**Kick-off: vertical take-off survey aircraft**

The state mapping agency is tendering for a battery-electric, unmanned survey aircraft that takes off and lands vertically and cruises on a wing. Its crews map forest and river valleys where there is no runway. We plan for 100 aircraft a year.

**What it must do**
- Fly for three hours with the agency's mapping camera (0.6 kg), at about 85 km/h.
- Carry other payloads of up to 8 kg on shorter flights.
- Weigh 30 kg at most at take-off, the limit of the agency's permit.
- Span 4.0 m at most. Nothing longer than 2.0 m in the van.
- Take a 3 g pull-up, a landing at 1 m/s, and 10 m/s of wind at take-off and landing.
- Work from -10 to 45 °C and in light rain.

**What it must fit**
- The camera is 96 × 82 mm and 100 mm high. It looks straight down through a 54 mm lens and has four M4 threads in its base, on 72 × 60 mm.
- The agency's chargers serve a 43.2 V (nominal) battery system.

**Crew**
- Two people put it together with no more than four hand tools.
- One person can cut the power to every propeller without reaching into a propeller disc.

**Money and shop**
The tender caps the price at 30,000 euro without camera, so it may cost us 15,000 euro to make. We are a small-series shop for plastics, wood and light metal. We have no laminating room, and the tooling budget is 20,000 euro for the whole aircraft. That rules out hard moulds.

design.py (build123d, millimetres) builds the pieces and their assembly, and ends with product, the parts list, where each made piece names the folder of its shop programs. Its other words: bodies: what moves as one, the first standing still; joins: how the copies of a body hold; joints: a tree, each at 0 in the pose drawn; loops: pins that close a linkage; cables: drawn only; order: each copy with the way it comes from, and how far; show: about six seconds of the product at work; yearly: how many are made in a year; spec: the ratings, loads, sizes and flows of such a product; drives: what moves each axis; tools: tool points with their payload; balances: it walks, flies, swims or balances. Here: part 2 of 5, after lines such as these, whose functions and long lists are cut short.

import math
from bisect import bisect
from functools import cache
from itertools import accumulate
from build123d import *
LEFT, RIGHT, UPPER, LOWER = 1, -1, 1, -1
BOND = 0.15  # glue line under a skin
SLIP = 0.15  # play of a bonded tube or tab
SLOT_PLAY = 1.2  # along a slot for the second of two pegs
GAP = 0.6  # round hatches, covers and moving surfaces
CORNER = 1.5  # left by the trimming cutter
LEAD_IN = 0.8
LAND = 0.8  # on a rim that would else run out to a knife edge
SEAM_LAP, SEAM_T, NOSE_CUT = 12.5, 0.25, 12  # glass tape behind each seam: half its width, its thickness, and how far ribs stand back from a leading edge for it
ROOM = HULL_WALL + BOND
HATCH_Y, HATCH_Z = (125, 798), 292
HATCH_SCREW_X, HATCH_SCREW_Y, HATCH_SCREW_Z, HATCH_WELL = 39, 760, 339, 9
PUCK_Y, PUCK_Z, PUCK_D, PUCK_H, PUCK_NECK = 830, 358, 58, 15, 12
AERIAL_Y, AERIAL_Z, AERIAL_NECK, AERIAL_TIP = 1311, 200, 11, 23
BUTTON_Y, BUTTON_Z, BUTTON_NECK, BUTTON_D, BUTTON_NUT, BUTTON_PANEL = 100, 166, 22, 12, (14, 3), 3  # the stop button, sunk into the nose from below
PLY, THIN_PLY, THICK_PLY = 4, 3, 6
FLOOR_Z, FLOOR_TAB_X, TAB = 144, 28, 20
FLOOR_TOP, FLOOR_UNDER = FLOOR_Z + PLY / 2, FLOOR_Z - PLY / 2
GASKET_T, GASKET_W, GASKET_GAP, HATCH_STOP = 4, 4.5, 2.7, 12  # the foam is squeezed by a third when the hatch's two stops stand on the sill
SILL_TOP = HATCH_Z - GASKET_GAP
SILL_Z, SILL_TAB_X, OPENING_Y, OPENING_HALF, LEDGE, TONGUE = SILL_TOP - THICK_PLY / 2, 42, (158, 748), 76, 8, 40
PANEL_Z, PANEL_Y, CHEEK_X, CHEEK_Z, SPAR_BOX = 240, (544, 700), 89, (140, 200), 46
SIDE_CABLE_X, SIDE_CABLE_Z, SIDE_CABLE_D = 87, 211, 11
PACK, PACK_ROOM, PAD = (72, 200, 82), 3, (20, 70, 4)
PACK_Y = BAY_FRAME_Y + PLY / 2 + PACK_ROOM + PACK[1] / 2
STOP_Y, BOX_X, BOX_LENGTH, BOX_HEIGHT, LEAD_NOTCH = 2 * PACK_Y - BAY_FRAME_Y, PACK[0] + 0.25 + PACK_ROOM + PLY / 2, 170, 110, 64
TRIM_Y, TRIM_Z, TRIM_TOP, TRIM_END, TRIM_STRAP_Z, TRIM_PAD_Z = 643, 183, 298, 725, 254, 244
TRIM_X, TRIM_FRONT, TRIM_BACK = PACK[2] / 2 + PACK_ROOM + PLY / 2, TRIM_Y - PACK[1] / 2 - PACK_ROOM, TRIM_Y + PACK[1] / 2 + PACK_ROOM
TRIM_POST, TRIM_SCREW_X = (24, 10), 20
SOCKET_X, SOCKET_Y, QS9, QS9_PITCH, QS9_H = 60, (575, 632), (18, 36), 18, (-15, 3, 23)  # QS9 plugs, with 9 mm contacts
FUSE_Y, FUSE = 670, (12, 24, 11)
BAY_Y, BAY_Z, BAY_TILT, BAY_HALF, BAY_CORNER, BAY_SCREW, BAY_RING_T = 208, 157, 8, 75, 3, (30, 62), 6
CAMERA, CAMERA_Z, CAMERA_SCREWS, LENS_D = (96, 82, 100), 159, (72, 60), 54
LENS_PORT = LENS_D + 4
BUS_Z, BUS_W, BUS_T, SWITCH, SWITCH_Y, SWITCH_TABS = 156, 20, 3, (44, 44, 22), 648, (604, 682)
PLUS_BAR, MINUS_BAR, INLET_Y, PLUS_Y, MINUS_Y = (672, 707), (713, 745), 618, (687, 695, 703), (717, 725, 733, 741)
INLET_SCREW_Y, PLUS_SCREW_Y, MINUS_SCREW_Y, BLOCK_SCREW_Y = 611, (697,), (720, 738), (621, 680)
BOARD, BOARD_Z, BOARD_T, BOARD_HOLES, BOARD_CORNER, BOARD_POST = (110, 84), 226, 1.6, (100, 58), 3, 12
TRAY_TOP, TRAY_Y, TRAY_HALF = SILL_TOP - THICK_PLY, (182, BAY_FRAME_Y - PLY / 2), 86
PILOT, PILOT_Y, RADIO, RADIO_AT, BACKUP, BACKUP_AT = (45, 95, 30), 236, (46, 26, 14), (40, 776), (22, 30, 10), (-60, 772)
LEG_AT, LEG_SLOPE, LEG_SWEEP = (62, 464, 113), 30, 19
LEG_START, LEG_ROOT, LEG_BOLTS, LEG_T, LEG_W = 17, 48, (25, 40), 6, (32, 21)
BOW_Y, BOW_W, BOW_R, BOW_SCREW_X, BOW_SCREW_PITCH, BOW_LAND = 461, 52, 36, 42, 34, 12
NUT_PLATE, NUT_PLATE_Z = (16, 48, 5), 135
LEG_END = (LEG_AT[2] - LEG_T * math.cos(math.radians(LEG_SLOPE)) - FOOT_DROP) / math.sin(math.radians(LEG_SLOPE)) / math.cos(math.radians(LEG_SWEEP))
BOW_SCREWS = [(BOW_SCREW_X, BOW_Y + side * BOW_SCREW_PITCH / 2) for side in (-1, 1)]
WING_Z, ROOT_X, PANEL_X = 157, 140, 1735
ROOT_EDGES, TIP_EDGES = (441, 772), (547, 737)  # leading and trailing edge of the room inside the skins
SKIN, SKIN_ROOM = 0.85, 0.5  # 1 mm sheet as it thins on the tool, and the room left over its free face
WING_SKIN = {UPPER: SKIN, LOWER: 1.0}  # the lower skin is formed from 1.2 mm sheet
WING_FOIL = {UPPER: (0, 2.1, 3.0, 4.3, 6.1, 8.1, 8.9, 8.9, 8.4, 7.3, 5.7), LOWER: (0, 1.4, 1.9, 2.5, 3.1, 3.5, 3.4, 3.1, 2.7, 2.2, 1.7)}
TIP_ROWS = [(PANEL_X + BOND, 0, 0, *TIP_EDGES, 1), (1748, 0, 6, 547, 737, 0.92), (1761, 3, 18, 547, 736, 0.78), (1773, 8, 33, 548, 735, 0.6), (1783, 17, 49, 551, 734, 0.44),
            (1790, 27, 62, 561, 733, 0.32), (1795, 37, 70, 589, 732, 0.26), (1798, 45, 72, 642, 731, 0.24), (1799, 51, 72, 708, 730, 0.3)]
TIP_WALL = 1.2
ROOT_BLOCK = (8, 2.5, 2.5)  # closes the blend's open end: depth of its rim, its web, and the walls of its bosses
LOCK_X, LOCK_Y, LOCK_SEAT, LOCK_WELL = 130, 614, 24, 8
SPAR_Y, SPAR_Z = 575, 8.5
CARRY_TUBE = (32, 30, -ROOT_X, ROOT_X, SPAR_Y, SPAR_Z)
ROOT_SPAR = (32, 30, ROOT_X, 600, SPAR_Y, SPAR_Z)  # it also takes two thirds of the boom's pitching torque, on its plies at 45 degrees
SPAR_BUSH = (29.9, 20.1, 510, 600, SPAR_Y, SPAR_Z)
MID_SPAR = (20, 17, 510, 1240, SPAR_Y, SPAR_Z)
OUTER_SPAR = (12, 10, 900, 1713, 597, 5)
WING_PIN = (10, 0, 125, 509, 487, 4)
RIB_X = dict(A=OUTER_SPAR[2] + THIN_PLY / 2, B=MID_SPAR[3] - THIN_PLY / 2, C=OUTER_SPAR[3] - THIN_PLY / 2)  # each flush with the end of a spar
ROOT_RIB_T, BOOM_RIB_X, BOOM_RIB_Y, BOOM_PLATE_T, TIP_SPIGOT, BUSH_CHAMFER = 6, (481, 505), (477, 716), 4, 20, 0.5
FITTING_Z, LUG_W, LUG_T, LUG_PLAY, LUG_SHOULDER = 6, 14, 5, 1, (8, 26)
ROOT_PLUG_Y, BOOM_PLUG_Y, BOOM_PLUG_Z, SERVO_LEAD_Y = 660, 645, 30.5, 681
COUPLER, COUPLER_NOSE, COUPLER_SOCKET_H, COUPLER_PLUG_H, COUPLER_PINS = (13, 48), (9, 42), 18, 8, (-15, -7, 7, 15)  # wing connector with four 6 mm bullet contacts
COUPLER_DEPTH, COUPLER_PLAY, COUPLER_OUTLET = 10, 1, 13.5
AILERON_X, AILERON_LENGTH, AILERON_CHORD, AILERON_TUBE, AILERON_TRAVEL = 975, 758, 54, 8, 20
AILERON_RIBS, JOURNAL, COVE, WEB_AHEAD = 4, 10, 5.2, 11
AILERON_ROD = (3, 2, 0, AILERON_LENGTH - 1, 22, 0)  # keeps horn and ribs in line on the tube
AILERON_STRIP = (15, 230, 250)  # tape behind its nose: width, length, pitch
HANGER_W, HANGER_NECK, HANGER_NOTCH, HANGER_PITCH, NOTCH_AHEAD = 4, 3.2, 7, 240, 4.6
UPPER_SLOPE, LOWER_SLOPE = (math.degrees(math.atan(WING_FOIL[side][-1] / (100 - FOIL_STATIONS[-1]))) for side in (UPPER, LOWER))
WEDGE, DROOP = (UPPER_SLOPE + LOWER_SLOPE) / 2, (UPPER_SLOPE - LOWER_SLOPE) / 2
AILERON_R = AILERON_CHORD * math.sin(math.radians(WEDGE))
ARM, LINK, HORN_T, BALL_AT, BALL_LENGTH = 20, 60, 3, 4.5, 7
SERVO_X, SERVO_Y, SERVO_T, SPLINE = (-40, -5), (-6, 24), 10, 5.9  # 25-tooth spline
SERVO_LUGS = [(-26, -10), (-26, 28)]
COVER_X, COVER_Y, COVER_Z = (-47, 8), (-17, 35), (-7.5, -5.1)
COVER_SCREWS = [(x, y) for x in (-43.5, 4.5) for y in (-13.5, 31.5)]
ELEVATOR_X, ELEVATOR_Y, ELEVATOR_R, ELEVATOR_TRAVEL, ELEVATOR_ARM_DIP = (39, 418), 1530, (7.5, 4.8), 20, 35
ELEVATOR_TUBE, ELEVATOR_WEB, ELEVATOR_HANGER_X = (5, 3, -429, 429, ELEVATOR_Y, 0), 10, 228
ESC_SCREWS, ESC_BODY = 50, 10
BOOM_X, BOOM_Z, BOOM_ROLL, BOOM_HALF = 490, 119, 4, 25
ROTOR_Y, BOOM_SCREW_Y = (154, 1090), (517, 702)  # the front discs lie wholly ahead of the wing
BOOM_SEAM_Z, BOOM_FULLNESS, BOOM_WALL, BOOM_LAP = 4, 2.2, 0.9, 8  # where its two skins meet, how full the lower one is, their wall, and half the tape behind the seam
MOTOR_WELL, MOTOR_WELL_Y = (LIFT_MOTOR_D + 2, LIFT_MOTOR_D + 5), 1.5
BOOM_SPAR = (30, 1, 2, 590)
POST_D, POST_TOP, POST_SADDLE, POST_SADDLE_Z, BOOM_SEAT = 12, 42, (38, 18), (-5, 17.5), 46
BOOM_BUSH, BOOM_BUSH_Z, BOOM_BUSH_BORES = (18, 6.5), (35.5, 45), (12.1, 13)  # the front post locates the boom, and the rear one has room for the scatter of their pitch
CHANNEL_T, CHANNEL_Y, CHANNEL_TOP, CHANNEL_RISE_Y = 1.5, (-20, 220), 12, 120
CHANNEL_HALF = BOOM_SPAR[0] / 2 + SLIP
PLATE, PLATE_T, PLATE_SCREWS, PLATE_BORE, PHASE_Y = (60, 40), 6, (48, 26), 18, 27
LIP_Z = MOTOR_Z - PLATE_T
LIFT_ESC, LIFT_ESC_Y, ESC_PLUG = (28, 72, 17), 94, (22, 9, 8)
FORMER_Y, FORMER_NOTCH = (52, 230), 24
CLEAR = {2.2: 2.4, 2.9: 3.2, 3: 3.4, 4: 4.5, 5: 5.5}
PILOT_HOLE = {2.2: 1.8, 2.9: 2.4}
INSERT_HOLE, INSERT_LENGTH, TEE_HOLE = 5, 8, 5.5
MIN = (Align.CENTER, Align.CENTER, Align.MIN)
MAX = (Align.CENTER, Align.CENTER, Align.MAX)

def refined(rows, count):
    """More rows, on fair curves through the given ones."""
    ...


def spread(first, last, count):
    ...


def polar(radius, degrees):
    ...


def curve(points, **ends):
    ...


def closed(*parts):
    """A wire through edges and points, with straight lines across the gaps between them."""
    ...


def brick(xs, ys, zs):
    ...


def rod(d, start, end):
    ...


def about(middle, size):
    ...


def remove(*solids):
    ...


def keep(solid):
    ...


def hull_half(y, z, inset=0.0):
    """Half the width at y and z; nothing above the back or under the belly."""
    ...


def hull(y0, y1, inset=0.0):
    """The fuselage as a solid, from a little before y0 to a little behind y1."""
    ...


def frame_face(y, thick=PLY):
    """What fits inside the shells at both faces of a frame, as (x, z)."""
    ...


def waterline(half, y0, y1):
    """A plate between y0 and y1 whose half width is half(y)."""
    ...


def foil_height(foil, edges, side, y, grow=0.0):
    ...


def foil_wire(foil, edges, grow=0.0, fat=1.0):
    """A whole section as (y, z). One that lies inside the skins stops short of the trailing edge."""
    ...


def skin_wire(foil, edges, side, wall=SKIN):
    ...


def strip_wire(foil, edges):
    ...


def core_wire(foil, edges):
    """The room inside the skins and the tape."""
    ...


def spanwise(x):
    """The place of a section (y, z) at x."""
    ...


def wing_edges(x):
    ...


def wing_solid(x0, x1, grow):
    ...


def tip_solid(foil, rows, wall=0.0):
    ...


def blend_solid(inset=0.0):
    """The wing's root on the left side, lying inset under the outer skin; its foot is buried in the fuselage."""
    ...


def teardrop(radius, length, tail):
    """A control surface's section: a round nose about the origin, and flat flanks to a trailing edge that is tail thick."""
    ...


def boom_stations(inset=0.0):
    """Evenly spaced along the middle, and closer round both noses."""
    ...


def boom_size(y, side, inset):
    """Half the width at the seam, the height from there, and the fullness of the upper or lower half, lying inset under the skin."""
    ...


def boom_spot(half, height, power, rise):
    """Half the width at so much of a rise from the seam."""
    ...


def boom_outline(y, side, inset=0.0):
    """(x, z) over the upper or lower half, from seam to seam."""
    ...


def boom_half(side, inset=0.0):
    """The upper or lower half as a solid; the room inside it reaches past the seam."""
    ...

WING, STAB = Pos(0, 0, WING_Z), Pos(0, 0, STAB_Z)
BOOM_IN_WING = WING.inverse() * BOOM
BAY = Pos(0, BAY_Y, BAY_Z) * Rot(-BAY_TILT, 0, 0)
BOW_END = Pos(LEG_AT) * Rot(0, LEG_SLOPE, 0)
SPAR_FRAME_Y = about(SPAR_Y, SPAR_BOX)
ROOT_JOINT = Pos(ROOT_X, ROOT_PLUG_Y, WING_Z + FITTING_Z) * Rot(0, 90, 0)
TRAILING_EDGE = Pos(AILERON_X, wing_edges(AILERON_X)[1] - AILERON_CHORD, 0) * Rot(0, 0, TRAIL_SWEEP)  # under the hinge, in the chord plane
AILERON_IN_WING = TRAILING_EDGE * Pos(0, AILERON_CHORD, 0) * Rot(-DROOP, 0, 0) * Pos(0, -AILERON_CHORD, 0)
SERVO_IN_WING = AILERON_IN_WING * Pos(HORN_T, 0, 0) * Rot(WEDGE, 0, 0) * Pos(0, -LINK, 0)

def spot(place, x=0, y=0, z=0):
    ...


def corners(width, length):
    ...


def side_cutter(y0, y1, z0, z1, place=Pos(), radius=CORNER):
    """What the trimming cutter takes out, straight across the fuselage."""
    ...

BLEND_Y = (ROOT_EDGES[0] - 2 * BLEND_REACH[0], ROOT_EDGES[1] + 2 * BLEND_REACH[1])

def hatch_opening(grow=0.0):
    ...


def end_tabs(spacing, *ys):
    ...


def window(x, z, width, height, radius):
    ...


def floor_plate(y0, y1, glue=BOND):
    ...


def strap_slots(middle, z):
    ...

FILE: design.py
def make_cheek_brace():  # between a pack cheek and the shell
    with BuildPart() as brace:
        with BuildSketch():
            add(frame_face(PACK_Y))
            with Locations((BOX_X + PLY / 2, FLOOR_TOP)):
                Rectangle(ROOT_X, BOX_HEIGHT, align=(Align.MIN, Align.MIN), mode=Mode.INTERSECT)
            window(SIDE_CABLE_X - 5, SIDE_CABLE_Z, SIDE_CABLE_D + 10, SIDE_CABLE_D, 3)
        extrude(amount=PLY / 2, both=True)
    return brace.part


def make_pack_pad():
    with BuildPart() as pad:
        with BuildSketch():
            RectangleRounded(*PAD[:2], 3)
        extrude(amount=PAD[2] / 2, both=True)
    return pad.part


TRIM_TAB_Z = (210, 265)


def make_trim_cheek():  # stands in the spar frames, and braces the pack stop
    front = STOP_Y + PLY / 2 + 0.05
    with BuildPart() as cheek:
        with BuildSketch():
            Polygon((front, TRIM_Z), (TRIM_END, TRIM_Z), (TRIM_END, TRIM_STRAP_Z), (TRIM_END - 20, TRIM_TOP), (TRIM_FRONT + 30, TRIM_TOP), (TRIM_FRONT - 10, TRIM_TOP - 14), (TRIM_FRONT - 10, PANEL_Z), (front, PANEL_Z), align=None)
            strap_slots(TRIM_Y, TRIM_STRAP_Z)
            for y in about(TRIM_Y, 92):
                window(y, 213, 56, 34, 12)
            with Locations(*[(TRIM_FRONT - PLY / 2, z) for z in TRIM_TAB_Z]):
                Rectangle(PLY + SLIP, TAB + SLIP, mode=Mode.SUBTRACT)
        extrude(amount=PLY / 2, both=True)
    return cheek.part


def make_trim_stop():  # the trim well's front wall; the floor's edge goes under it
    foot = TRIM_Z + PLY + SLIP
    with BuildPart() as stop:
        with BuildSketch():
            with Locations((0, foot)):
                Rectangle(2 * TRIM_X - PLY, TRIM_TOP - 14 - foot, align=(Align.CENTER, Align.MIN))
            with Locations(*[(0, z) for z in TRIM_TAB_Z]):
                Rectangle(2 * TRIM_X + PLY, TAB)
            window(0, foot + 70, LEAD_NOTCH, 120, 8)
        extrude(amount=PLY / 2, both=True)
    return stop.part


TRIM_SCREWS = [(side * TRIM_SCREW_X, TRIM_BACK + TRIM_POST[1] / 2) for side in (LEFT, RIGHT)]


def make_trim_floor():  # also covers the bus
    y0, y1 = TRIM_FRONT - PLY, TRIM_BACK + TRIM_POST[1] + 1
    with BuildPart() as floor:
        with BuildSketch():
            with Locations((0, (y0 + y1) / 2)):
                RectangleRounded(2 * TRIM_X - PLY - GAP, y1 - y0, 3)
            window(0, TRIM_BACK + 14, TRIM_POST[0] + 1, 40, 1)
            with Locations(*TRIM_SCREWS):
                Circle(CLEAR[2.9] / 2, mode=Mode.SUBTRACT)
        extrude(amount=PLY / 2, both=True)
    return floor.part


def make_trim_post():  # carries the trim floor's end, and stops the packs
    width, depth = TRIM_POST
    with BuildPart() as post:
        with BuildSketch(Plane.XY.offset(FLOOR_UNDER)):
            with Locations((0, TRIM_BACK + depth / 2)):
                Rectangle(TAB, PLY)
        extrude(amount=PLY)
        with BuildSketch(Plane.XY.offset(FLOOR_TOP)):
            with Locations((0, TRIM_BACK)):
                Rectangle(width, depth, align=(Align.CENTER, Align.MIN))
        extrude(amount=TRIM_Z - FLOOR_TOP)
        with BuildSketch(Plane.XY.offset(TRIM_Z)):
            with Locations((0, TRIM_BACK)):
                Rectangle(width, 3, align=(Align.CENTER, Align.MIN))
                Rectangle(5, depth, align=(Align.CENTER, Align.MIN))
        extrude(amount=TRAY_TOP - 2 - TRIM_Z)
        with BuildSketch(Plane.XY.offset(TRIM_Z)):
            with Locations((0, TRIM_BACK + depth / 2)):
                SlotCenterToCenter(2 * TRIM_SCREW_X, depth - 2)
        extrude(amount=-12)
        with Locations(*[(x, y, TRIM_Z) for x, y in TRIM_SCREWS]):
            Hole(PILOT_HOLE[2.9] / 2, 11)
    return post.part


def make_avionics_deck():
    with BuildPart() as deck:
        with BuildSketch():
            floor_plate(SPAR_FRAME_Y[1] + PLY / 2, HATCH_Y[1] - PLY / 2)
            for side in (LEFT, RIGHT):  # it spans from frame to frame, clear of the blends
                window(side * (ROOT_X - 18), 680, 170, 136, 12)
            with Locations(*[(0, y) for y in BLOCK_SCREW_Y]):
                Circle(CLEAR[3] / 2, mode=Mode.SUBTRACT)
            with Locations((0, TRIM_BACK + TRIM_POST[1] / 2)):
                Rectangle(TAB + 2 * SLIP, PLY + 2 * SLIP, mode=Mode.SUBTRACT)
        extrude(amount=PLY / 2, both=True)
    return deck.part


def make_sill():
    y0, y1 = HATCH_Y[0] + PLY / 2, HATCH_Y[1] - PLY / 2
    with BuildPart() as sill:
        with BuildSketch():
            add(waterline(lambda y: hull_half(y, SILL_TOP, ROOM), y0, y1))
            end_tabs(SILL_TAB_X, y0, y1)
            add(hatch_opening(), mode=Mode.SUBTRACT)
            window(0, y0, TONGUE + 4, 40, 1)  # room for the hatch's tongue
            with Locations((-HATCH_SCREW_X, HATCH_SCREW_Y), (HATCH_SCREW_X, HATCH_SCREW_Y)):
                Circle(TEE_HOLE / 2, mode=Mode.SUBTRACT)
        extrude(amount=THICK_PLY / 2, both=True)
    return sill.part


def make_plug_panel():  # one on each side, between the trim well and the shell
    with BuildPart() as panel:
        with BuildSketch():
            add(waterline(lambda y: hull_half(y, PANEL_Z + THIN_PLY, ROOM), *PANEL_Y))
            with Locations((TRIM_X + PLY / 2, sum(PANEL_Y) / 2)):
                Rectangle(ROOT_X, 2 * PACK[1], align=(Align.MIN, Align.CENTER), mode=Mode.INTERSECT)
            with Locations(*[(OPENING_HALF - 2, y) for y in SPAR_FRAME_Y]):
                Rectangle(40, PLY + SLIP, align=(Align.MIN, Align.CENTER), mode=Mode.SUBTRACT)
            for y, size in ((SOCKET_Y[0], QS9), (SOCKET_Y[1], QS9), (FUSE_Y, FUSE)):
                window(SOCKET_X, y, size[0] + SLIP, size[1] + SLIP, 1)
        extrude(amount=THIN_PLY / 2, both=True)
    return panel.part


def make_tray():  # under the sill, over the equipment bay
    with BuildPart() as tray:
        with BuildSketch():
            add(waterline(lambda y: min(hull_half(y, TRAY_TOP, ROOM) - 2, TRAY_HALF), *TRAY_Y))
            for side in (LEFT, RIGHT):
                window(side * 46, PILOT_Y, 32, 80, 8)  # for the leads
        extrude(amount=THIN_PLY / 2, both=True)
    return tray.part


def make_bay_ring():  # its edges lie on the shells, which wedge it under the payload's weight
    screws = corners(2 * BAY_SCREW[0], 2 * BAY_SCREW[1])
    with BuildPart() as frame:
        with BuildSketch():
            Rectangle(2 * ROOT_X, 2 * BAY_HALF + 8)
            window(0, 0, CAMERA[0] + 4, CAMERA[1] + 18, 6)
        extrude(amount=BAY_RING_T)
        keep(BAY.inverse() * hull(BAY_Y - BAY_HALF - 12, BAY_Y + BAY_HALF + 8, ROOM))
        with Locations(*screws):
            Cylinder(5.5, INSERT_LENGTH, align=MIN)
            Hole(INSERT_HOLE / 2)
    return frame.part


BAY_SEAT, CAMERA_SEAT, BAY_RIB_X = -5, CAMERA_Z - 6, 33


def make_bay_cover():
    span, length = (BAY_Y - BAY_HALF - 8, BAY_Y + BAY_HALF + 4), BAY_HALF - GAP
    screws, mounts = corners(2 * BAY_SCREW[0], 2 * BAY_SCREW[1]), [(x, BAY_Y + y) for x, y in corners(*CAMERA_SCREWS)]
    with BuildPart() as room:
        add(hull(*span, 2))
        keep(BAY * brick((-ROOT_X, ROOT_X), (BAY_CORNER - length, length - BAY_CORNER), (-50, 5)))
    with BuildPart() as cover:
        add(side_cutter(-length, length, -50, -GAP, BAY, BAY_CORNER - GAP))
        remove(room.part)
        add([BAY * rod(14, (x, y, -40), (x, y, 0)) for x, y in screws] + [rod(14, (x, y, 110), (x, y, CAMERA_Z)) for x, y in mounts])
        add(rod(LENS_PORT + GASKET_W, (0, BAY_Y, 110), (0, BAY_Y, CAMERA_Z - GASKET_GAP)))  # a collar, which presses the gasket against the camera
        for side in (LEFT, RIGHT):  # two ribs carry the payload from its bosses to the screws
            add(BAY * brick(about(side * BAY_RIB_X, 6), about(0, 2 * BAY_SCREW[1]), (-40, BAY_SEAT - 1)))
        keep(hull(*span))
        with BuildSketch(Plane(BAY)):
            add(waterline(lambda y: hull_half(*spot(BAY, 0, y, -GAP - LAND)[1:]), -BAY_HALF, BAY_HALF))
        extrude(amount=50, both=True, mode=Mode.INTERSECT)
        remove(rod(LENS_PORT, (0, BAY_Y, 110), (0, BAY_Y, CAMERA_Z)),
               *(BAY * rod(d, (x, y, z0), (x, y, z1)) for x, y in screws for d, z0, z1 in ((9, -40, BAY_SEAT), (CLEAR[4], -40, 1))),
               *(rod(d, (x, y, 110), (x, y, z)) for x, y in mounts for d, z in ((10, CAMERA_SEAT), (CLEAR[4], CAMERA_Z))))
    return cover.part


def make_lens_gasket():  # keeps spray and dust out of the fuselage
    with BuildPart() as gasket:
        with BuildSketch():
            Circle(LENS_D / 2 + GAP + GASKET_W + 1)
            Circle(LENS_D / 2 + GAP, mode=Mode.SUBTRACT)
        extrude(amount=GASKET_T / 2, both=True)
    return gasket.part


LEG_SPAN = about(BOW_Y, BOW_W + 8)
LEG_SPOTS = [(side * x, y) for side in (LEFT, RIGHT) for x, y in BOW_SCREWS]


def make_leg_beam():  # between belly and floor
    with BuildPart() as beam:
        with BuildSketch(Plane.XY.offset(FLOOR_UNDER)):
            with Locations((0, BOW_Y)):
                RectangleRounded(150, LEG_SPAN[1] - LEG_SPAN[0], 4)
            window(0, BOW_Y, 58, 42, 6)
        extrude(amount=-30)
        keep(hull(*LEG_SPAN, ROOM))
        with BuildSketch(Plane.XY.offset(NUT_PLATE_Z)):
            with Locations((-BOW_SCREW_X, BOW_Y), (BOW_SCREW_X, BOW_Y)):
                RectangleRounded(NUT_PLATE[0] + GAP, NUT_PLATE[1] + GAP, 2)
        extrude(amount=FLOOR_UNDER - NUT_PLATE_Z, mode=Mode.SUBTRACT)
        with Locations(*[(x, y, FLOOR_UNDER) for x, y in LEG_SPOTS]):
            Cylinder(3.25, 30, align=MAX, mode=Mode.SUBTRACT)
    return beam.part


def make_nut_plate():
    with BuildPart() as plate:
        with BuildSketch():
            RectangleRounded(*NUT_PLATE[:2], 2)
        extrude(amount=NUT_PLATE[2] / 2, both=True)
        with GridLocations(0, BOW_SCREW_PITCH, 1, 2):
            Hole(2.5)
    return plate.part


def make_leg_saddle():  # two narrow lands, on which the bow can rock as it flexes
    seat = LEG_AT[2] + LEG_T / 2
    with BuildPart() as saddle:
        with BuildSketch(Plane.XY.offset(seat + 1)):
            with Locations((0, BOW_Y)):
                RectangleRounded(2 * BOW_SCREW_X + BOW_LAND + 8, BOW_W + 4, 6)
        extrude(amount=15)
        with BuildSketch(Plane.XY.offset(seat)):
            with Locations((-BOW_SCREW_X, BOW_Y), (BOW_SCREW_X, BOW_Y)):
                RectangleRounded(BOW_LAND, BOW_W, 2)
        extrude(amount=1)
        remove(hull(*LEG_SPAN, -0.1), *(rod(6.5, (x, y, seat), (x, y, FLOOR_UNDER)) for x, y in LEG_SPOTS))
    return saddle.part


BOW_SETBACK = (BOW_R + LEG_T / 2) * math.tan(math.radians(LEG_SLOPE / 2))


def bow_end():
    """The end of the bow beyond its bend, about LEG_AT: the outline, and the holes for a leg."""
    swept = Rot(0, 0, -LEG_SWEEP)
    near, far = about(BOW_Y - LEG_AT[1], BOW_W)
    return [(BOW_SETBACK, near), *(spot(swept, LEG_ROOT, y)[:2] for y in about(0, LEG_W[0])), (BOW_SETBACK, far)], [spot(swept, s)[:2] for s in LEG_BOLTS]


def make_leg_bow():
    outline, holes = bow_end()
    flat = LEG_AT[0] - BOW_SETBACK
    with BuildPart() as bow:
        with BuildSketch(Plane.XY.offset(LEG_AT[2])):
            with Locations((0, BOW_Y)):
                Rectangle(flat, BOW_W, align=(Align.MIN, Align.CENTER))
            with Locations(*BOW_SCREWS):
                Circle(CLEAR[5] / 2, mode=Mode.SUBTRACT)
        extrude(amount=LEG_T / 2, both=True)
        revolve(bow.faces().sort_by(Axis.X)[-1], Axis((flat, 0, LEG_AT[2] - LEG_T / 2 - BOW_R), (0, 1, 0)), LEG_SLOPE)
        with BuildSketch(Plane(BOW_END)):
            Polygon(*outline, align=None)
            with Locations(*holes):
                Circle(CLEAR[5] / 2, mode=Mode.SUBTRACT)
        extrude(amount=LEG_T / 2, both=True)
        mirror(about=Plane.YZ)
    return bow.part


def leg_outline(start, grow=0.0):
    top, tip = (w / 2 + grow for w in LEG_W)
    at = top + (tip - top) * max(start - LEG_ROOT, 0) / (LEG_END - LEG_ROOT)
    shoulder = [(LEG_ROOT, top)] * (start < LEG_ROOT)
    return Face(closed((start, -at), *[(x, -y) for x, y in shoulder], Edge.make_three_point_arc((LEG_END, -tip), (LEG_END + tip, 0), (LEG_END, tip)), *shoulder, (start, at)))


def make_leg():
    with BuildPart() as leg:
        with BuildSketch():
            add(leg_outline(LEG_START))
            with Locations(*[(s, 0) for s in LEG_BOLTS]):
                Circle(CLEAR[5] / 2, mode=Mode.SUBTRACT)
        extrude(amount=LEG_T / 2, both=True)
    return leg.part


def make_puck_base():
    with BuildPart() as base:
        with Locations((0, PUCK_Y, PUCK_Z)):
            Cylinder(21, 20, align=MAX)
        remove(hull(PUCK_Y - 30, PUCK_Y + 30, -BOND))
        with Locations((0, PUCK_Y, PUCK_Z)):  # neck for the lead
            Cylinder(PUCK_NECK / 2, 14, align=MAX)
            Hole(4)
    return base.part


def make_aerial_base():
    with BuildPart() as base:
        with Locations((0, AERIAL_Y, AERIAL_Z + 9)):
            Cylinder(13, 20, align=MAX)
        keep(hull(AERIAL_Y - 30, AERIAL_Y + 30, ROOM))
        with Locations((0, AERIAL_Y, AERIAL_Z)):
            Cylinder(AERIAL_NECK / 2, 8, align=MIN)
            Hole(3.3)
        with BuildSketch(Plane((0, AERIAL_Y, AERIAL_Z + 6))):  # holds the socket's hexagon
            RegularPolygon(4.15, 6, major_radius=False)
        extrude(amount=4, mode=Mode.SUBTRACT)
    return base.part


def make_button_base():
    with BuildPart() as base:
        with Locations((0, BUTTON_Y, BUTTON_Z + 8)):
            Cylinder(16, 24, align=MAX)
        keep(hull(BUTTON_Y - 30, BUTTON_Y + 30, ROOM))
        with Locations((0, BUTTON_Y, BUTTON_Z + 8)):
            Cylinder(BUTTON_NECK / 2, 24, align=MAX)
            Hole(BUTTON_D / 2 + 0.2)
        keep(hull(BUTTON_Y - 30, BUTTON_Y + 30))
        with Locations((0, BUTTON_Y, BUTTON_Z)):
            Cylinder(BUTTON_NECK / 2 - 2, 20, align=MAX, mode=Mode.SUBTRACT)
        with BuildSketch(Plane((0, BUTTON_Y, BUTTON_Z + BUTTON_PANEL))):  # holds the button's nut
            RegularPolygon(BUTTON_NUT[0] / 2 + 0.2, 6, major_radius=False)
        extrude(amount=20, mode=Mode.SUBTRACT)
    return base.part


def make_bus_block():  # only carries the bus: no current passes a screw
    with BuildPart() as block:
        add(brick(about(0, BUS_W - 2), (SWITCH_TABS[0], MINUS_BAR[1]), (FLOOR_TOP, BUS_Z)))
        add(brick(about(0, BUS_W - 2), about((PLUS_BAR[1] + MINUS_BAR[0]) / 2, 3), (BUS_Z, BUS_Z + 12)))  # barrier between the poles
        remove(brick((-20, 20), about(SWITCH_Y, SWITCH[1] + 1), (FLOOR_TOP + 3, BUS_Z)))
        with Locations(*[(0, y, BUS_Z) for y in (INLET_SCREW_Y, *PLUS_SCREW_Y, *MINUS_SCREW_Y)]):
            Hole(PILOT_HOLE[2.9] / 2, 8)
        with Locations(*[(0, y, FLOOR_TOP) for y in BLOCK_SCREW_Y]):
            Cylinder(PILOT_HOLE[2.9] / 2, 7, align=MIN, mode=Mode.SUBTRACT)
    return block.part


def make_bus_bar(ends, holes):
    with BuildPart() as bar:
        with BuildSketch():
            with Locations((0, sum(ends) / 2)):
                RectangleRounded(BUS_W, ends[1] - ends[0], 1)
            with Locations(*[(0, y) for y in holes]):
                Circle(CLEAR[3] / 2, mode=Mode.SUBTRACT)
        extrude(amount=BUS_T / 2, both=True)
    return bar.part


def make_power_board():
    with BuildPart() as board:
        with BuildSketch():
            RectangleRounded(*BOARD, BOARD_CORNER)
            with Locations(*corners(*BOARD_HOLES)):
                Circle(1.6, mode=Mode.SUBTRACT)
        extrude(amount=BOARD_T)
    return board.part


# ---------------------------------------------------------------- Wing

def make_tube(tube, lead_in=0):
    """Along x, at its place in the span."""
    outside, bore, x0, x1, *_ = tube
    with BuildPart() as part:
        with BuildSketch(Plane.YZ.offset(x0)):
            Circle(outside / 2)
            if bore:
                Circle(bore / 2, mode=Mode.SUBTRACT)
        extrude(amount=x1 - x0)
        if lead_in:
            chamfer(part.edges().filter_by(GeomType.CIRCLE).group_by(SortBy.RADIUS)[-1], lead_in)
    return part.part


def make_spar_bush():
    with BuildPart() as bush:
        add(make_tube(SPAR_BUSH))
        chamfer(bush.edges().filter_by(GeomType.CIRCLE), BUSH_CHAMFER)
    return bush.part


def tube_seat(tube, x0, x1, play=SLIP, z=0):
    return rod(tube[0] + play, (x0, tube[4], tube[5] + z), (x1, tube[4], tube[5] + z))


def plug_pocket(place, z0, z1, play=SLIP):
    with BuildPart() as pocket:
        with BuildSketch(Plane.XY.offset(z0)):
            RectangleRounded(COUPLER[0] + play, COUPLER[1] + play, CORNER)
        extrude(amount=z1 - z0)
    return place * pocket.part


@cache
def make_root_block(hand=LEFT):  # bonded into the blend; it seats the wing's sleeve, pin, lug and socket
    if hand == RIGHT:
        return mirror(make_root_block(), Plane.YZ)
    (depth, web, wall), z, inboard = ROOT_BLOCK, WING_Z + FITTING_Z, WING_PIN[2] + 1
    mouth = (blend_solid(ROOM) & brick((0, ROOT_X), BLEND_Y, (0, HATCH_Z))).faces().sort_by(Axis.X)[-1]
    with BuildPart() as block:
        extrude(mouth, depth, dir=(-1, 0, 0))
        with BuildSketch(Plane.YZ.offset(ROOT_X - web)):
            add(Pos(0, WING_Z) * Face(foil_wire(WING_FOIL, ROOT_EDGES, -wall)))
        extrude(amount=-depth, mode=Mode.SUBTRACT)
        with BuildSketch(Plane.YZ.offset(ROOT_X)):  # bosses
            with Locations((SPAR_Y, WING_Z + SPAR_Z)):
                Circle(CARRY_TUBE[0] / 2 + 2)
            with Locations((WING_PIN[4], WING_Z + WING_PIN[5])):
                SlotOverall(WING_PIN[0] + 4 * wall, WING_PIN[0] + 3 * wall)
            with Locations((ROOT_PLUG_Y, z)):
                RectangleRounded(COUPLER[1] + 2 * wall, COUPLER[0] + 2 * wall, wall)
        extrude(amount=inboard - ROOT_X)
        with BuildSketch(Plane.YZ.offset(ROOT_X)):  # round the lock lug, and under the insert
            with Locations((LOCK_Y, z)):
                RectangleRounded(LUG_W + 3 * wall, LUG_T + 3 * wall, wall)
            with Locations((LOCK_Y, z)):
                Rectangle(LOCK_WELL + 2 * wall, WING_Z + LOCK_SEAT + 3 - z, align=(Align.CENTER, Align.MIN))
        extrude(amount=LOCK_X - LUG_W / 2 - ROOT_X)
        extrude(mouth, ROOT_X, dir=(-1, 0, 0), mode=Mode.INTERSECT)
        with BuildSketch(Plane.YZ.offset(ROOT_X)) as seats:  # a slot for the incidence pin, and one with play for the lock lug
            with Locations((WING_PIN[4], WING_Z + WING_PIN[5])):
                SlotOverall(WING_PIN[0] + 0.3 + SLOT_PLAY, WING_PIN[0] + 0.3)
            with Locations((LOCK_Y, z)):
                Rectangle(LUG_W + LUG_PLAY, LUG_T + LUG_PLAY)
        extrude(amount=-45, mode=Mode.SUBTRACT)
        extrude([seat.moved(Pos(-LEAD_IN, 0, 0)) for seat in seats.sketch.faces()], LEAD_IN, dir=(1, 0, 0), taper=-45, mode=Mode.SUBTRACT)
        remove(tube_seat(CARRY_TUBE, 90, ROOT_X, z=WING_Z), plug_pocket(ROOT_JOINT, -45, 0))
        with Locations((LOCK_X, LOCK_Y, WING_Z + LOCK_SEAT)):  # the lock screw is tight in its insert, and its end pins the lug
            Cylinder(LOCK_WELL / 2, 20, align=MIN, mode=Mode.SUBTRACT)
            Cylinder(INSERT_HOLE / 2, INSERT_LENGTH + 1, align=MAX, mode=Mode.SUBTRACT)
            Cylinder(CLEAR[4] / 2, LOCK_SEAT + 3, align=MAX, mode=Mode.SUBTRACT)
    return block.part


def from_above(place, width, length, radius=CORNER):
    """A window through a skin, square to the chord plane, with the plan of a rectangle at that place."""
    plane = Plane(place)
    with BuildPart() as cutter:
        with BuildSketch(Plane((plane.origin.X, plane.origin.Y, 0), (plane.x_dir.X, plane.x_dir.Y, 0), (0, 0, 1))):
            RectangleRounded(width, length, radius)
        extrude(amount=50, both=True)
    return cutter.part


# Openings in the wing skins: place, width, length; and round ones: diameter, x, y
AILERON_NOTCH = (TRAILING_EDGE * Pos(400 - GAP, 50 - COVE, 0), 800, 100)
WING_WINDOWS = {UPPER: [], LOWER: [(SERVO_IN_WING * Pos(sum(COVER_X) / 2, sum(COVER_Y) / 2, COVER_Z[0]), COVER_X[1] - COVER_X[0] + GAP + BOND, COVER_Y[1] - COVER_Y[0] + GAP + BOND),
                                   (BOOM_IN_WING * Pos(0, BOOM_PLUG_Y, BOOM_PLUG_Z), COUPLER[0] + 2, COUPLER[1] + 2)]}
WING_HOLES = {side: [(d, *spot(BOOM_IN_WING, 0, y, WING_Z - BOOM_Z + foil_height(WING_FOIL, wing_edges(BOOM_X), side, y))[:2]) for y in BOOM_SCREW_Y] for side, d in ((UPPER, 11), (LOWER, POST_D + 2))}


@cache
def make_wing_skin(side, hand=LEFT):
    if hand == RIGHT:
        return mirror(make_wing_skin(side), Plane.YZ)
    with BuildPart() as skin:
        add(Solid.make_loft([spanwise(x) * skin_wire(WING_FOIL, wing_edges(x), side, WING_SKIN[side]) for x in spread(ROOT_X + BOND, PANEL_X, 4)]))
        remove(*(from_above(*opening) for opening in (AILERON_NOTCH, *WING_WINDOWS[side])), *(rod(d, (x, y, -50), (x, y, 50)) for d, x, y in WING_HOLES[side]))
    return skin.part


def lightening(foil, edges, y0, y1, rim):
    """A slot from y0 to y1 along the middle of the section, rim inside it."""
    (top0, low0), (top1, low1) = ([foil_height(foil, edges, side, y) for side in (UPPER, LOWER)] for y in (y0, y1))
    with BuildSketch() as slot:
        with BuildLine():
            CenterArc((y0, (top0 + low0) / 2), (top0 - low0) / 2 - rim, 90, 180)
            CenterArc((y1, (top1 + low1) / 2), (top1 - low1) / 2 - rim, -90, 180)
            Line((y0, top0 - rim), (y1, top1 - rim))
            Line((y0, low0 + rim), (y1, low1 + rim))
        make_face()
    return slot.sketch


def tube_holes(x, *tubes):
    for outside, _, x0, x1, y, z in tubes:
        if x0 <= x <= x1:
            with Locations((y, z)):
                Circle((outside + SLIP) / 2, mode=Mode.SUBTRACT)


def make_root_rib():  # takes the boom's pitching torque from spar and skins to the incidence pin
    edges = wing_edges(ROOT_X + ROOT_RIB_T)
    with BuildPart() as rib:
        with BuildSketch():
            add(Face(foil_wire(WING_FOIL, edges)))
            tube_holes(ROOT_X, ROOT_SPAR, WING_PIN)
            with Locations((512, SPAR_Z), (539, SPAR_Z)):  # the foam is poured through these
                Circle(10, mode=Mode.SUBTRACT)
            add(lightening(WING_FOIL, edges, 459, 468, 5), mode=Mode.SUBTRACT)
            add(lightening(WING_FOIL, edges, 697, 712, 5), mode=Mode.SUBTRACT)
            window(LOCK_Y, FITTING_Z, LUG_W + SLIP, LUG_T + SLIP, 0.1)
            window(ROOT_PLUG_Y, FITTING_Z, COUPLER[1] + SLIP, COUPLER[0] + SLIP, CORNER)
        extrude(amount=ROOT_RIB_T / 2, both=True)
    return rib.part


def rib_window(x, rim):
    """The way of the foam through a rib, and of the leads."""
    return lightening(WING_FOIL, wing_edges(x), 622, spot(TRAILING_EDGE, x - AILERON_X, -WEB_AHEAD)[1] - 16, rim)


def make_wing_rib(x):
    edges = wing_edges(x + THIN_PLY / 2)
    web = spot(TRAILING_EDGE, x - AILERON_X, -WEB_AHEAD - THIN_PLY / 2)[1] - 0.1
    with BuildPart() as rib:
        with BuildSketch():
            add(Face(foil_wire(WING_FOIL, edges)))
            if x > AILERON_X:
                with Locations((web, 0)):
                    Rectangle(100, 60, align=(Align.MIN, Align.CENTER), mode=Mode.SUBTRACT)
            if x < RIB_X["C"]:
                with Locations((edges[0] + NOSE_CUT, 0)):
                    Rectangle(100, 60, align=(Align.MAX, Align.CENTER), mode=Mode.SUBTRACT)
            tube_holes(x, MID_SPAR, OUTER_SPAR)
            add(rib_window(x, 4), mode=Mode.SUBTRACT)
        extrude(amount=THIN_PLY / 2, both=True)
    return rib.part


BOOM_SOCKET = BOOM_IN_WING * Pos(0, BOOM_PLUG_Y, BOOM_PLUG_Z)


@cache
def make_boom_rib(hand=LEFT):  # holds the two bushes and the socket between the boom plates
    if hand == RIGHT:
        return mirror(make_boom_rib(), Plane.YZ)
    x0, x1 = BOOM_RIB_X
    edges = wing_edges(x1)
    with BuildPart() as rib:
        add(wing_solid(x0, x1, -0.05))
        keep(brick((x0 - 1, x1 + 1), BOOM_RIB_Y, (-50, 50)))
        with BuildSketch(Plane.YZ.offset(x0)):
            add(lightening(WING_FOIL, edges, 543, 544, 5))
            add(lightening(WING_FOIL, edges, 605, 607, 6))
        extrude(amount=x1 - x0, mode=Mode.SUBTRACT)
        remove(tube_seat(ROOT_SPAR, x0, x1), tube_seat(WING_PIN, x0, x1), plug_pocket(BOOM_SOCKET, -10, COUPLER_SOCKET_H),
               BOOM_SOCKET * brick((-30, 0), about(0, COUPLER_NOSE[1] - 2), about(COUPLER_OUTLET, 8)), rod(6, (x0, SERVO_LEAD_Y, FITTING_Z), (x1, SERVO_LEAD_Y, FITTING_Z)))
        remove(*(BOOM_IN_WING * rod(d, (0, y, 10), (0, y, z)) for y in BOOM_SCREW_Y for d, z in ((BOOM_BUSH[0] + 0.3, BOOM_BUSH_Z[1]), (11, 80))))
    return rib.part


def make_boom_plate():  # one on each face of a boom rib; they carry the rotors' moment past the spar
    edges = wing_edges(BOOM_RIB_X[1] + BOOM_PLATE_T)
    with BuildPart() as plate:
        with BuildSketch():
            add(Face(foil_wire(WING_FOIL, edges)))
            with Locations((sum(BOOM_RIB_Y) / 2, 0)):
                Rectangle(BOOM_RIB_Y[1] - BOOM_RIB_Y[0], 80, mode=Mode.INTERSECT)
            tube_holes(BOOM_X, ROOT_SPAR, WING_PIN)
            add(lightening(WING_FOIL, edges, 516, 540, 7), mode=Mode.SUBTRACT)
            window(BOOM_PLUG_Y, FITTING_Z + 0.5, COUPLER_NOSE[1] + 2, 12, 4)  # both are wider than the rib's, which holds the leads clear of the metal
            with Locations((SERVO_LEAD_Y, FITTING_Z)):
                Circle(5.5, mode=Mode.SUBTRACT)
        extrude(amount=BOOM_PLATE_T / 2, both=True)
    return plate.part


def make_boom_bush(bore):  # the boom's screw draws its post against this, metal on metal
    (outside, hole), (low, high) = BOOM_BUSH, BOOM_BUSH_Z
    with BuildPart() as bush:
        lathe((bore / 2 + LEAD_IN, low), (outside / 2, low), (outside / 2, high), (hole / 2, high), (hole / 2, POST_TOP), (bore / 2, POST_TOP), (bore / 2, low + LEAD_IN))
    return bush.part


CORE_X = (ROOT_X + ROOT_RIB_T + 0.05, RIB_X["C"] - THIN_PLY / 2 - 0.05)
GLUE_FILLET = 1  # round the ribs and plates; the cores are poured against it
SERVO_BOX = (COVER_X[1] - COVER_X[0] + 12, COVER_Y[1] - COVER_Y[0] + 12)


@cache
def make_wing_strip(hand=LEFT):  # behind the seam of the leading edge
    if hand == RIGHT:
        return mirror(make_wing_strip(), Plane.YZ)
    with BuildPart() as strip:
        add(Solid.make_loft([spanwise(x) * strip_wire(WING_FOIL, wing_edges(x)) for x in spread(*CORE_X, 4)]))
    return strip.part

@cache
def make_wing_core(hand=LEFT):  # poured while the wing lies shut in its bonding jig; it holds the skins against buckling and bonds them to the spars
    if hand == RIGHT:
        return mirror(make_wing_core(), Plane.YZ)
    plates = about(sum(BOOM_RIB_X) / 2, BOOM_RIB_X[1] - BOOM_RIB_X[0] + 2 * BOOM_PLATE_T + GLUE_FILLET)
    servo = spot(SERVO_IN_WING, COVER_X[0], sum(SERVO_Y) / 2)
    with BuildPart() as core:
        add(Solid.make_loft([spanwise(x) * core_wire(WING_FOIL, wing_edges(x)) for x in spread(*CORE_X, 4)]))
        for x in (RIB_X["A"], RIB_X["B"]):
            with BuildSketch(Plane.YZ.offset(x)):
                with Locations((wing_edges(x)[0] + NOSE_CUT - 0.05, 0)):
                    Rectangle(300, 80, align=(Align.MIN, Align.CENTER))
                add(rib_window(x, 4.1), mode=Mode.SUBTRACT)
            extrude(amount=(THIN_PLY + GLUE_FILLET) / 2, both=True, mode=Mode.SUBTRACT)
        remove(brick(plates, (BOOM_RIB_Y[0] - GLUE_FILLET, BOOM_RIB_Y[1] + GLUE_FILLET), (-50, 50)), TRAILING_EDGE * brick((RIB_X["A"] - AILERON_X, 800), (-WEB_AHEAD - THIN_PLY / 2 - 0.05, 100), (-50, 50)),
               SERVO_IN_WING * brick(about(sum(COVER_X) / 2, SERVO_BOX[0] + GLUE_FILLET), about(sum(COVER_Y) / 2, SERVO_BOX[1] + GLUE_FILLET), (-50, 50)))
        remove(*(tube_seat(tube, tube[2] - 0.05, tube[3] + 0.05, 0.1) for tube in (ROOT_SPAR, MID_SPAR, OUTER_SPAR, WING_PIN)))
        remove(brick((ROOT_X, CORE_X[0] + LUG_SHOULDER[0]), about(LOCK_Y, LUG_SHOULDER[1] + 0.1), about(FITTING_Z, LUG_T + 0.1)), plug_pocket(WING.inverse() * ROOT_JOINT, 0, COUPLER_PLUG_H + 0.05))
        with BuildSketch(Plane.XY.offset(FITTING_Z)):
            Polygon((ROOT_X, ROOT_PLUG_Y - 19), (330, ROOT_PLUG_Y - 19), (430, BOOM_PLUG_Y - 19), (BOOM_X, BOOM_PLUG_Y - 19), (BOOM_X, SERVO_LEAD_Y - 4), (530, SERVO_LEAD_Y - 4), (620, servo[1] - 4),
                    (servo[0], servo[1] - 4), (servo[0], servo[1] + 4), (620, servo[1] + 4), (530, SERVO_LEAD_Y + 4), (ROOT_X, SERVO_LEAD_Y + 4), align=None)
        extrude(amount=4.5, both=True, mode=Mode.SUBTRACT)
    return core.part


def make_lock_lug():
    with BuildPart() as lug:
        with BuildSketch():
            with Locations((ROOT_X + ROOT_RIB_T, 0)):
                Rectangle(*LUG_SHOULDER, align=(Align.MIN, Align.CENTER))
                Rectangle(ROOT_X + ROOT_RIB_T - LOCK_X, LUG_W, align=(Align.MAX, Align.CENTER))
            with Locations((LOCK_X, 0)):
                Circle(LUG_W / 2)
                Circle(CLEAR[4] / 2, mode=Mode.SUBTRACT)
        extrude(amount=LUG_T / 2, both=True)
    return lug.part


WEB_Z = [side * (AILERON_CHORD + WEB_AHEAD - THIN_PLY / 2) * math.tan(math.radians(slope)) for side, slope in ((LOWER, LOWER_SLOPE), (UPPER, UPPER_SLOPE))]
PIVOT_LENGTH = JOURNAL + 3


def make_rear_web():  # closes the wing ahead of the aileron
    inboard = AILERON_X - RIB_X["A"] - THIN_PLY / 2 - 0.3
    with BuildPart() as web:
        with BuildSketch():
            with Locations((-inboard, sum(WEB_Z) / 2)):
                Rectangle(AILERON_LENGTH + inboard, WEB_Z[1] - WEB_Z[0] - 0.1, align=(Align.MIN, Align.CENTER))
        extrude(amount=THIN_PLY / 2, both=True)
    return web.part


def make_pivot_block():  # the aileron's inner bearing
    ahead, behind = WEB_AHEAD - THIN_PLY / 2 - 0.6, AILERON_CHORD - 8
    with BuildPart() as block:
        with BuildSketch():
            Polygon(*[(y, side * (AILERON_CHORD - y) * math.tan(math.radians(WEDGE))) for y, side in ((-ahead, LOWER), (behind, LOWER), (behind, UPPER), (-ahead, UPPER))], align=None)
            Circle(AILERON_TUBE / 2 + 0.15, mode=Mode.SUBTRACT)
        extrude(amount=(PIVOT_LENGTH - GAP) / 2, both=True)
        chamfer(block.edges().filter_by(GeomType.CIRCLE), 0.5)
    return block.part


@cache
def make_wing_tip(hand=LEFT):
    if hand == RIGHT:
        return mirror(make_wing_tip(), Plane.YZ)
    root, (lead, trail) = PANEL_X + BOND, TIP_EDGES
    with BuildPart() as tip:
        add(tip_solid(WING_FOIL, refined(TIP_ROWS, 17)))
        with BuildSketch(Plane.YZ.offset(root)):  # spigot
            add(Face(foil_wire(WING_FOIL, TIP_EDGES, -0.1)))
            with Locations((lead + 4, 0)):
                Rectangle(trail - AILERON_CHORD - WEB_AHEAD - lead - 7, 60, align=(Align.MIN, Align.CENTER), mode=Mode.INTERSECT)
        extrude(amount=-TIP_SPIGOT)
        with BuildSketch(Plane.YZ.offset(root - TIP_SPIGOT)):  # it is hollow, and the powder leaves through the spigot
            add(Face(foil_wire(WING_FOIL, TIP_EDGES, -0.1 - TIP_WALL)))
            with Locations((lead + 6, 0)):
                Rectangle(trail - AILERON_CHORD - WEB_AHEAD - lead - 11, 60, align=(Align.MIN, Align.CENTER), mode=Mode.INTERSECT)
        extrude(amount=TIP_SPIGOT + 3, mode=Mode.SUBTRACT)
        bearing = AILERON_IN_WING * rod(AILERON_TUBE + 8, (AILERON_LENGTH, 0, 0), (AILERON_LENGTH + JOURNAL + 3, 0, 0))
        remove((tip_solid(WING_FOIL, refined(TIP_ROWS, 17)[:9], TIP_WALL) & brick((root + 2, root + 100), (lead + 6, trail - 28), (-50, 50))) - bearing)
        add(AILERON_IN_WING * rod(AILERON_TUBE + 4, (AILERON_LENGTH + 0.4, 0, 0), (AILERON_LENGTH + 4, 0, 0)))  # the aileron's outer bearing
        remove(AILERON_IN_WING * rod(AILERON_TUBE + 0.3, (AILERON_LENGTH, 0, 0), (AILERON_LENGTH + JOURNAL + 1, 0, 0)))
    return tip.part


AILERON_SPAN = AILERON_LENGTH - HORN_T - BOND


def aileron_line(grow):
    """The upper half of the aileron's section, as its nose arc and the end of its flank."""
    radius, along = AILERON_R + grow, polar(0.6 * grow, -WEDGE)
    tail = Vector(AILERON_CHORD, 0) + Vector(polar(grow, 90 - WEDGE)) + Vector(along)
    return Edge.make_three_point_arc((-radius, 0), polar(radius, 135), polar(radius, 90 - WEDGE)), tail


def make_aileron_skin():  # upper and lower are alike
    (outer, tail), (inner, end) = aileron_line(SKIN), aileron_line(0)
    with BuildPart() as skin:
        with BuildSketch(Plane.YZ):
            add(Face(closed(outer, tail, (tail.X, 0), end, inner.reversed())))
        extrude(amount=AILERON_SPAN / 2, both=True)
        with BuildSketch():  # notches for the hangers
            with GridLocations(HANGER_PITCH, 0, 2, 1), Locations((0, -NOTCH_AHEAD)):
                RectangleRounded(HANGER_NOTCH, 10, CORNER, align=(Align.CENTER, Align.MAX))
        extrude(amount=10, both=True, mode=Mode.SUBTRACT)
    return skin.part


def make_aileron_strip():  # behind the seam of its nose
    width, length, _ = AILERON_STRIP
    half = math.degrees(width / 2 / AILERON_R)
    with BuildPart() as strip:
        with BuildSketch(Plane.YZ):
            add(Face(closed(*(Edge.make_three_point_arc(*(polar(radius, 180 + way * angle) for angle in (-half, 0, half))) for radius, way in ((AILERON_R, 1), (AILERON_R - SEAM_T, -1))))))
        extrude(amount=length / 2, both=True)
    return strip.part


# Hangers: the tube that turns in them, how far the web lies ahead of it, and the height of the foot
AILERON_HANGER, ELEVATOR_HANGER = (AILERON_TUBE, WEB_AHEAD - THIN_PLY / 2, 12.6), (ELEVATOR_TUBE[0], ELEVATOR_WEB - THIN_PLY / 2 - 0.1, 10.4)


def make_hanger(tube, ahead, height):  # a hinge between the end bearings
    with BuildPart() as hanger:
        with BuildSketch(Plane.YZ):
            Circle(tube / 2 + 1.7)
            Rectangle(ahead, HANGER_NECK, align=(Align.MAX, Align.CENTER))
            Circle(tube / 2 + 0.15, mode=Mode.SUBTRACT)
        extrude(amount=HANGER_W / 2, both=True)
        add(brick(about(0, 16), (-ahead, 1.3 - ahead), about(0, height)))
    return hanger.part


def make_aileron_rib():
    length = AILERON_CHORD - 12
    with BuildPart() as rib:
        with BuildSketch():
            add(Face(teardrop(AILERON_R - 0.05, length, 2 * (AILERON_CHORD - length) * math.tan(math.radians(WEDGE)) - 0.1)))
            Circle((AILERON_TUBE + SLIP) / 2, mode=Mode.SUBTRACT)
            tube_holes(0, AILERON_ROD)
        extrude(amount=THIN_PLY / 2, both=True)
    return rib.part


def horn_leg(tip, *base):
    """From the two base points out to a round eye at tip."""
    with BuildSketch() as leg:
        with BuildLine():
            CenterArc(tip, 4, 0, 360)
            Line(*base)
        make_hull()
    return leg.sketch


def horn_plate(outline, tip):
    with BuildPart() as horn:
        extrude(outline, HORN_T / 2, both=True)
        with Locations(tip):
            Hole(1.5)
    return horn.part


AILERON_EYE, ELEVATOR_EYE, RUDDER_EYE = polar(ARM, WEDGE - 90), polar(ARM, -ELEVATOR_ARM_DIP), (0, -ARM)


def make_aileron_horn():  # also closes the aileron's inner end
    with BuildSketch() as outline:
        add(Face(teardrop(AILERON_R + SKIN, AILERON_CHORD - 4, 3)))
        add(horn_leg(AILERON_EYE, (-1, -5), (16, -4)))
        Circle((AILERON_TUBE + SLIP) / 2, mode=Mode.SUBTRACT)
        tube_holes(0, AILERON_ROD)
    return horn_plate(outline.sketch, AILERON_EYE)


def servo_room(top):
    """The rebate for a cover, and the room for its servo, clear of the four screw bosses."""
    with BuildPart() as room:
        with BuildSketch(Plane.XY.offset(COVER_Z[1])):
            with Locations((sum(COVER_X) / 2, sum(COVER_Y) / 2)):
                RectangleRounded(COVER_X[1] - COVER_X[0] + GAP, COVER_Y[1] - COVER_Y[0] + GAP, CORNER)
        extrude(amount=-6)
        with BuildSketch(Plane.XY.offset(COVER_Z[1])):
            with Locations((sum(COVER_X) / 2, sum(COVER_Y) / 2)):
                Rectangle(COVER_X[1] - COVER_X[0] - 7, COVER_Y[1] - COVER_Y[0] - 6)
            with Locations(*COVER_SCREWS):
                Circle(3.5, mode=Mode.SUBTRACT)
        extrude(amount=top - COVER_Z[1])
        with Locations(*[(x, y, COVER_Z[1]) for x, y in COVER_SCREWS]):
            Cylinder(PILOT_HOLE[2.2] / 2, 8, align=MIN)
    return room.part


@cache
def make_servo_frame(hand=LEFT):
    if hand == RIGHT:
        return mirror(make_servo_frame(), Plane.YZ)
    with BuildPart() as frame:
        with BuildSketch(Plane.XY.offset(-2.5)):
            with Locations((sum(COVER_X) / 2, sum(COVER_Y) / 2)):
                Rectangle(*SERVO_BOX)
        extrude(amount=-8)
        with BuildSketch(Plane.XY.offset(-2.5)):  # a wall up to the upper skin keeps the foam out
            with Locations((sum(COVER_X) / 2, sum(COVER_Y) / 2)):
                Rectangle(*SERVO_BOX)
                Rectangle(*(size - 2.4 for size in SERVO_BOX), mode=Mode.SUBTRACT)
        extrude(amount=30)
        with Locations(*[(x, y, 4) for x, y in COVER_SCREWS]):
            Cylinder(3, 7, align=MAX)
        for drop in (0, 0.8):  # the wall leaves room for a bead of glue
            keep(SERVO_IN_WING.inverse() * Pos(0, 0, -drop) * wing_solid(AILERON_X - 70, AILERON_X + 40, -0.05))
        remove(servo_room(SERVO_T), rod(8, (COVER_X[0] - 8, sum(SERVO_Y) / 2, 4.5), (COVER_X[0], sum(SERVO_Y) / 2, 4.5)))
    return frame.part


@cache
def make_servo_cover(hand=LEFT):
    if hand == RIGHT:
        return mirror(make_servo_cover(), Plane.YZ)
    with BuildPart() as cover:
        with BuildSketch(Plane.XY.offset(COVER_Z[0])):
            with Locations((sum(COVER_X) / 2, sum(COVER_Y) / 2)):
                RectangleRounded(COVER_X[1] - COVER_X[0], COVER_Y[1] - COVER_Y[0], CORNER)
            window(-HORN_T / 2, 0, HORN_T + 2, 17, 1.5)
            with Locations(*COVER_SCREWS):
                Circle(CLEAR[2.2] / 2, mode=Mode.SUBTRACT)
        extrude(amount=COVER_Z[1] - COVER_Z[0])
        with Locations(*[(x, y, -1) for x, y in SERVO_LUGS]):  # posts under the servo's lugs
            Cylinder(3, -1 - COVER_Z[1], align=MAX)
            Hole(PILOT_HOLE[2.2] / 2, 5.3)
    return cover.part


# ---------------------------------------------------------------- Booms

# Round holes in the lower skin, for the driver; they also drain it and let the motor draw air over the controller: diameter, x, y
POD_HOLES = [*((10, *at) for at in corners(*PLATE_SCREWS)), *((7, 0, y) for y in about(LIFT_ESC_Y, ESC_SCREWS))]
BOOM_HOLES = {UPPER: [(POST_D + GAP, 0, y) for y in BOOM_SCREW_Y], LOWER: [(d, x, y0 + way * y) for y0, way in zip(ROTOR_Y, (1, -1)) for d, x, y in POD_HOLES]}
# Windows in the upper skin: y, width, length, corner
BOOM_WINDOWS = [*((y + way * MOTOR_WELL_Y, *MOTOR_WELL, MOTOR_WELL[0] / 2 - 0.5) for y, way in zip(ROTOR_Y, (1, -1))), (BOOM_PLUG_Y, COUPLER[0] + GAP, COUPLER[1] + GAP, CORNER)]


def make_boom_skin(side):  # the seam is filled before painting
    with BuildPart() as skin:
        add(boom_half(side))
        remove(boom_half(side, BOOM_WALL))
        with BuildSketch():
            for d, x, y in BOOM_HOLES[side]:
                with Locations((x, y)):
                    Circle(d / 2)
            for y, width, length, corner in BOOM_WINDOWS if side == UPPER else ():
                with Locations((0, y)):
                    RectangleRounded(width, length, corner)
        extrude(amount=2 * BOOM_HALF, both=True, mode=Mode.SUBTRACT)
    return skin.part


BOOM_STRIP_Y = (ROTOR_Y[0] + FORMER_Y[0] + PLY, ROTOR_Y[1] - FORMER_Y[0] - PLY)


@cache
def make_boom_strip(hand=LEFT):  # behind the seam on each side
    if hand == RIGHT:
        return mirror(make_boom_strip(), Plane.YZ)

    def across(y, gap):
        return [(boom_spot(*boom_size(y, UPPER if z > 0 else LOWER, BOOM_WALL), abs(z)) - gap, y, BOOM_SEAM_Z + z) for z in spread(-BOOM_LAP, BOOM_LAP, 9)]
    with BuildPart() as strip:
        add(Solid.make_loft([closed(curve(across(y, 0.1)), curve(across(y, 0.1 + SEAM_T)[::-1])) for y in boom_stations(BOOM_WALL) if BOOM_STRIP_Y[0] < y < BOOM_STRIP_Y[1]]))
    return strip.part


def boom_face(y):
    """What fits inside both skins at both faces of a former, as (x, z)."""
    def smaller(side):
        return [min(pair, key=lambda p: math.dist(p, (0, BOOM_SEAM_Z))) for pair in zip(*(boom_outline(ROTOR_Y[0] + at, side, BOOM_WALL + BOND) for at in about(y, PLY)))]
    return Face(closed(curve(smaller(UPPER)), curve(smaller(LOWER)[::-1])))


def make_pod_former():  # holds the pod's skins to the motor arm
    with BuildPart() as former:
        with BuildSketch():
            add(boom_face(FORMER_Y[0]))
            window(0, 0, 2 * (CHANNEL_HALF + CHANNEL_T + SLIP), 2 * (CHANNEL_HALF + CHANNEL_T + SLIP), 2 * CHANNEL_T)
            window(0, BOOM_HALF, 2 * (CHANNEL_HALF + CHANNEL_T + SLIP), 2 * BOOM_HALF, 1)
            with Locations((0, CHANNEL_TOP + 3)):
                Rectangle(4 * BOOM_HALF, BOOM_HALF, align=(Align.CENTER, Align.MIN), mode=Mode.SUBTRACT)
        extrude(amount=PLY / 2, both=True)
    return former.part


def make_boom_former():  # holds the skins to the tube; the leads pass over it and the tapes beside it
    with BuildPart() as former:
        with BuildSketch():
            add(boom_face(FORMER_Y[1]))
            Rectangle(2 * BOOM_HALF - 7, 4 * BOOM_HALF, mode=Mode.INTERSECT)
            window(0, 0, 2 * CHANNEL_HALF, 2 * CHANNEL_HALF, BOOM_SPAR[2])
            window(0, BOOM_HALF, FORMER_NOTCH, BOOM_HALF, 1)
        extrude(amount=PLY / 2, both=True)
    return former.part


def make_boom_spar():
    side, wall, corner, length = BOOM_SPAR
    with BuildPart() as spar:
        with BuildSketch(Plane.XZ):
            RectangleRounded(side, side, corner)
            RectangleRounded(side - 2 * wall, side - 2 * wall, corner - wall, mode=Mode.SUBTRACT)
        extrude(amount=length / 2, both=True)
    return spar.part


POST_THREAD, POST_SHANK, POST_CHAMFER = 16, POST_D - 0.05, 0.5


def make_boom_post():  # its saddle is bonded over the tube
    (across, length), (low, high) = POST_SADDLE, POST_SADDLE_Z
    with BuildPart() as post:
        lathe((0, low), (across / 2, low), (across / 2, high), (POST_SHANK / 2, high), (POST_SHANK / 2, POST_TOP), (0, POST_TOP))
        chamfer(post.edges().group_by(Axis.Z)[-1], POST_CHAMFER)
        Box(2 * across, length, 2 * POST_TOP, mode=Mode.INTERSECT)
        Box(2 * CHANNEL_HALF, across, 2 * CHANNEL_HALF, mode=Mode.SUBTRACT)
        with Locations((0, 0, POST_TOP)):
            Hole(2.5, POST_THREAD)
            Hole(2.1, POST_THREAD + 3)
    return post.part


# The top edge of a motor arm's sides, from its lips to its end: y, z
CHANNEL_EDGE = [(PLATE[1] / 2, LIP_Z - 3 * CHANNEL_T), (CHANNEL_RISE_Y, CHANNEL_TOP), (CHANNEL_Y[1], CHANNEL_TOP)]


def make_motor_arm():
    (front, rear), t, half, knee = CHANNEL_Y, CHANNEL_T, CHANNEL_HALF, LIP_Z - 2 * CHANNEL_T
    with BuildPart() as arm:
        with BuildSketch(Plane.XZ.offset(-front)):
            RectangleRounded(2 * (half + t), 2 * (half + t), 2 * t)
            RectangleRounded(2 * half, 2 * half, t, mode=Mode.SUBTRACT)
        extrude(amount=front - rear)
        with BuildSketch(Plane.YZ):
            Polygon((front, -BOOM_HALF), (rear, -BOOM_HALF), *CHANNEL_EDGE[::-1], (PLATE[1] / 2, knee), (front, knee), align=None)
        extrude(amount=BOOM_HALF, both=True, mode=Mode.INTERSECT)
        with BuildSketch(Plane.XZ):  # lips
            with Locations((half + PLATE[0] / 2, LIP_Z - PLATE[0] / 2)):
                RectangleRounded(PLATE[0], PLATE[0], 2 * t)
                RectangleRounded(PLATE[0] - 2 * t, PLATE[0] - 2 * t, t, mode=Mode.SUBTRACT)
            with Locations((0, knee)):
                Rectangle(PLATE[0], 2 * t, align=(Align.CENTER, Align.MIN), mode=Mode.INTERSECT)
            mirror(about=Plane.YZ)
        extrude(amount=PLATE[1] / 2, both=True)
        with Locations(*corners(*PLATE_SCREWS)):
            Hole(CLEAR[4] / 2)
        with Locations(*[(0, y) for y in about(LIFT_ESC_Y, ESC_SCREWS)]):
            Hole(CLEAR[3] / 2)
    return arm.part
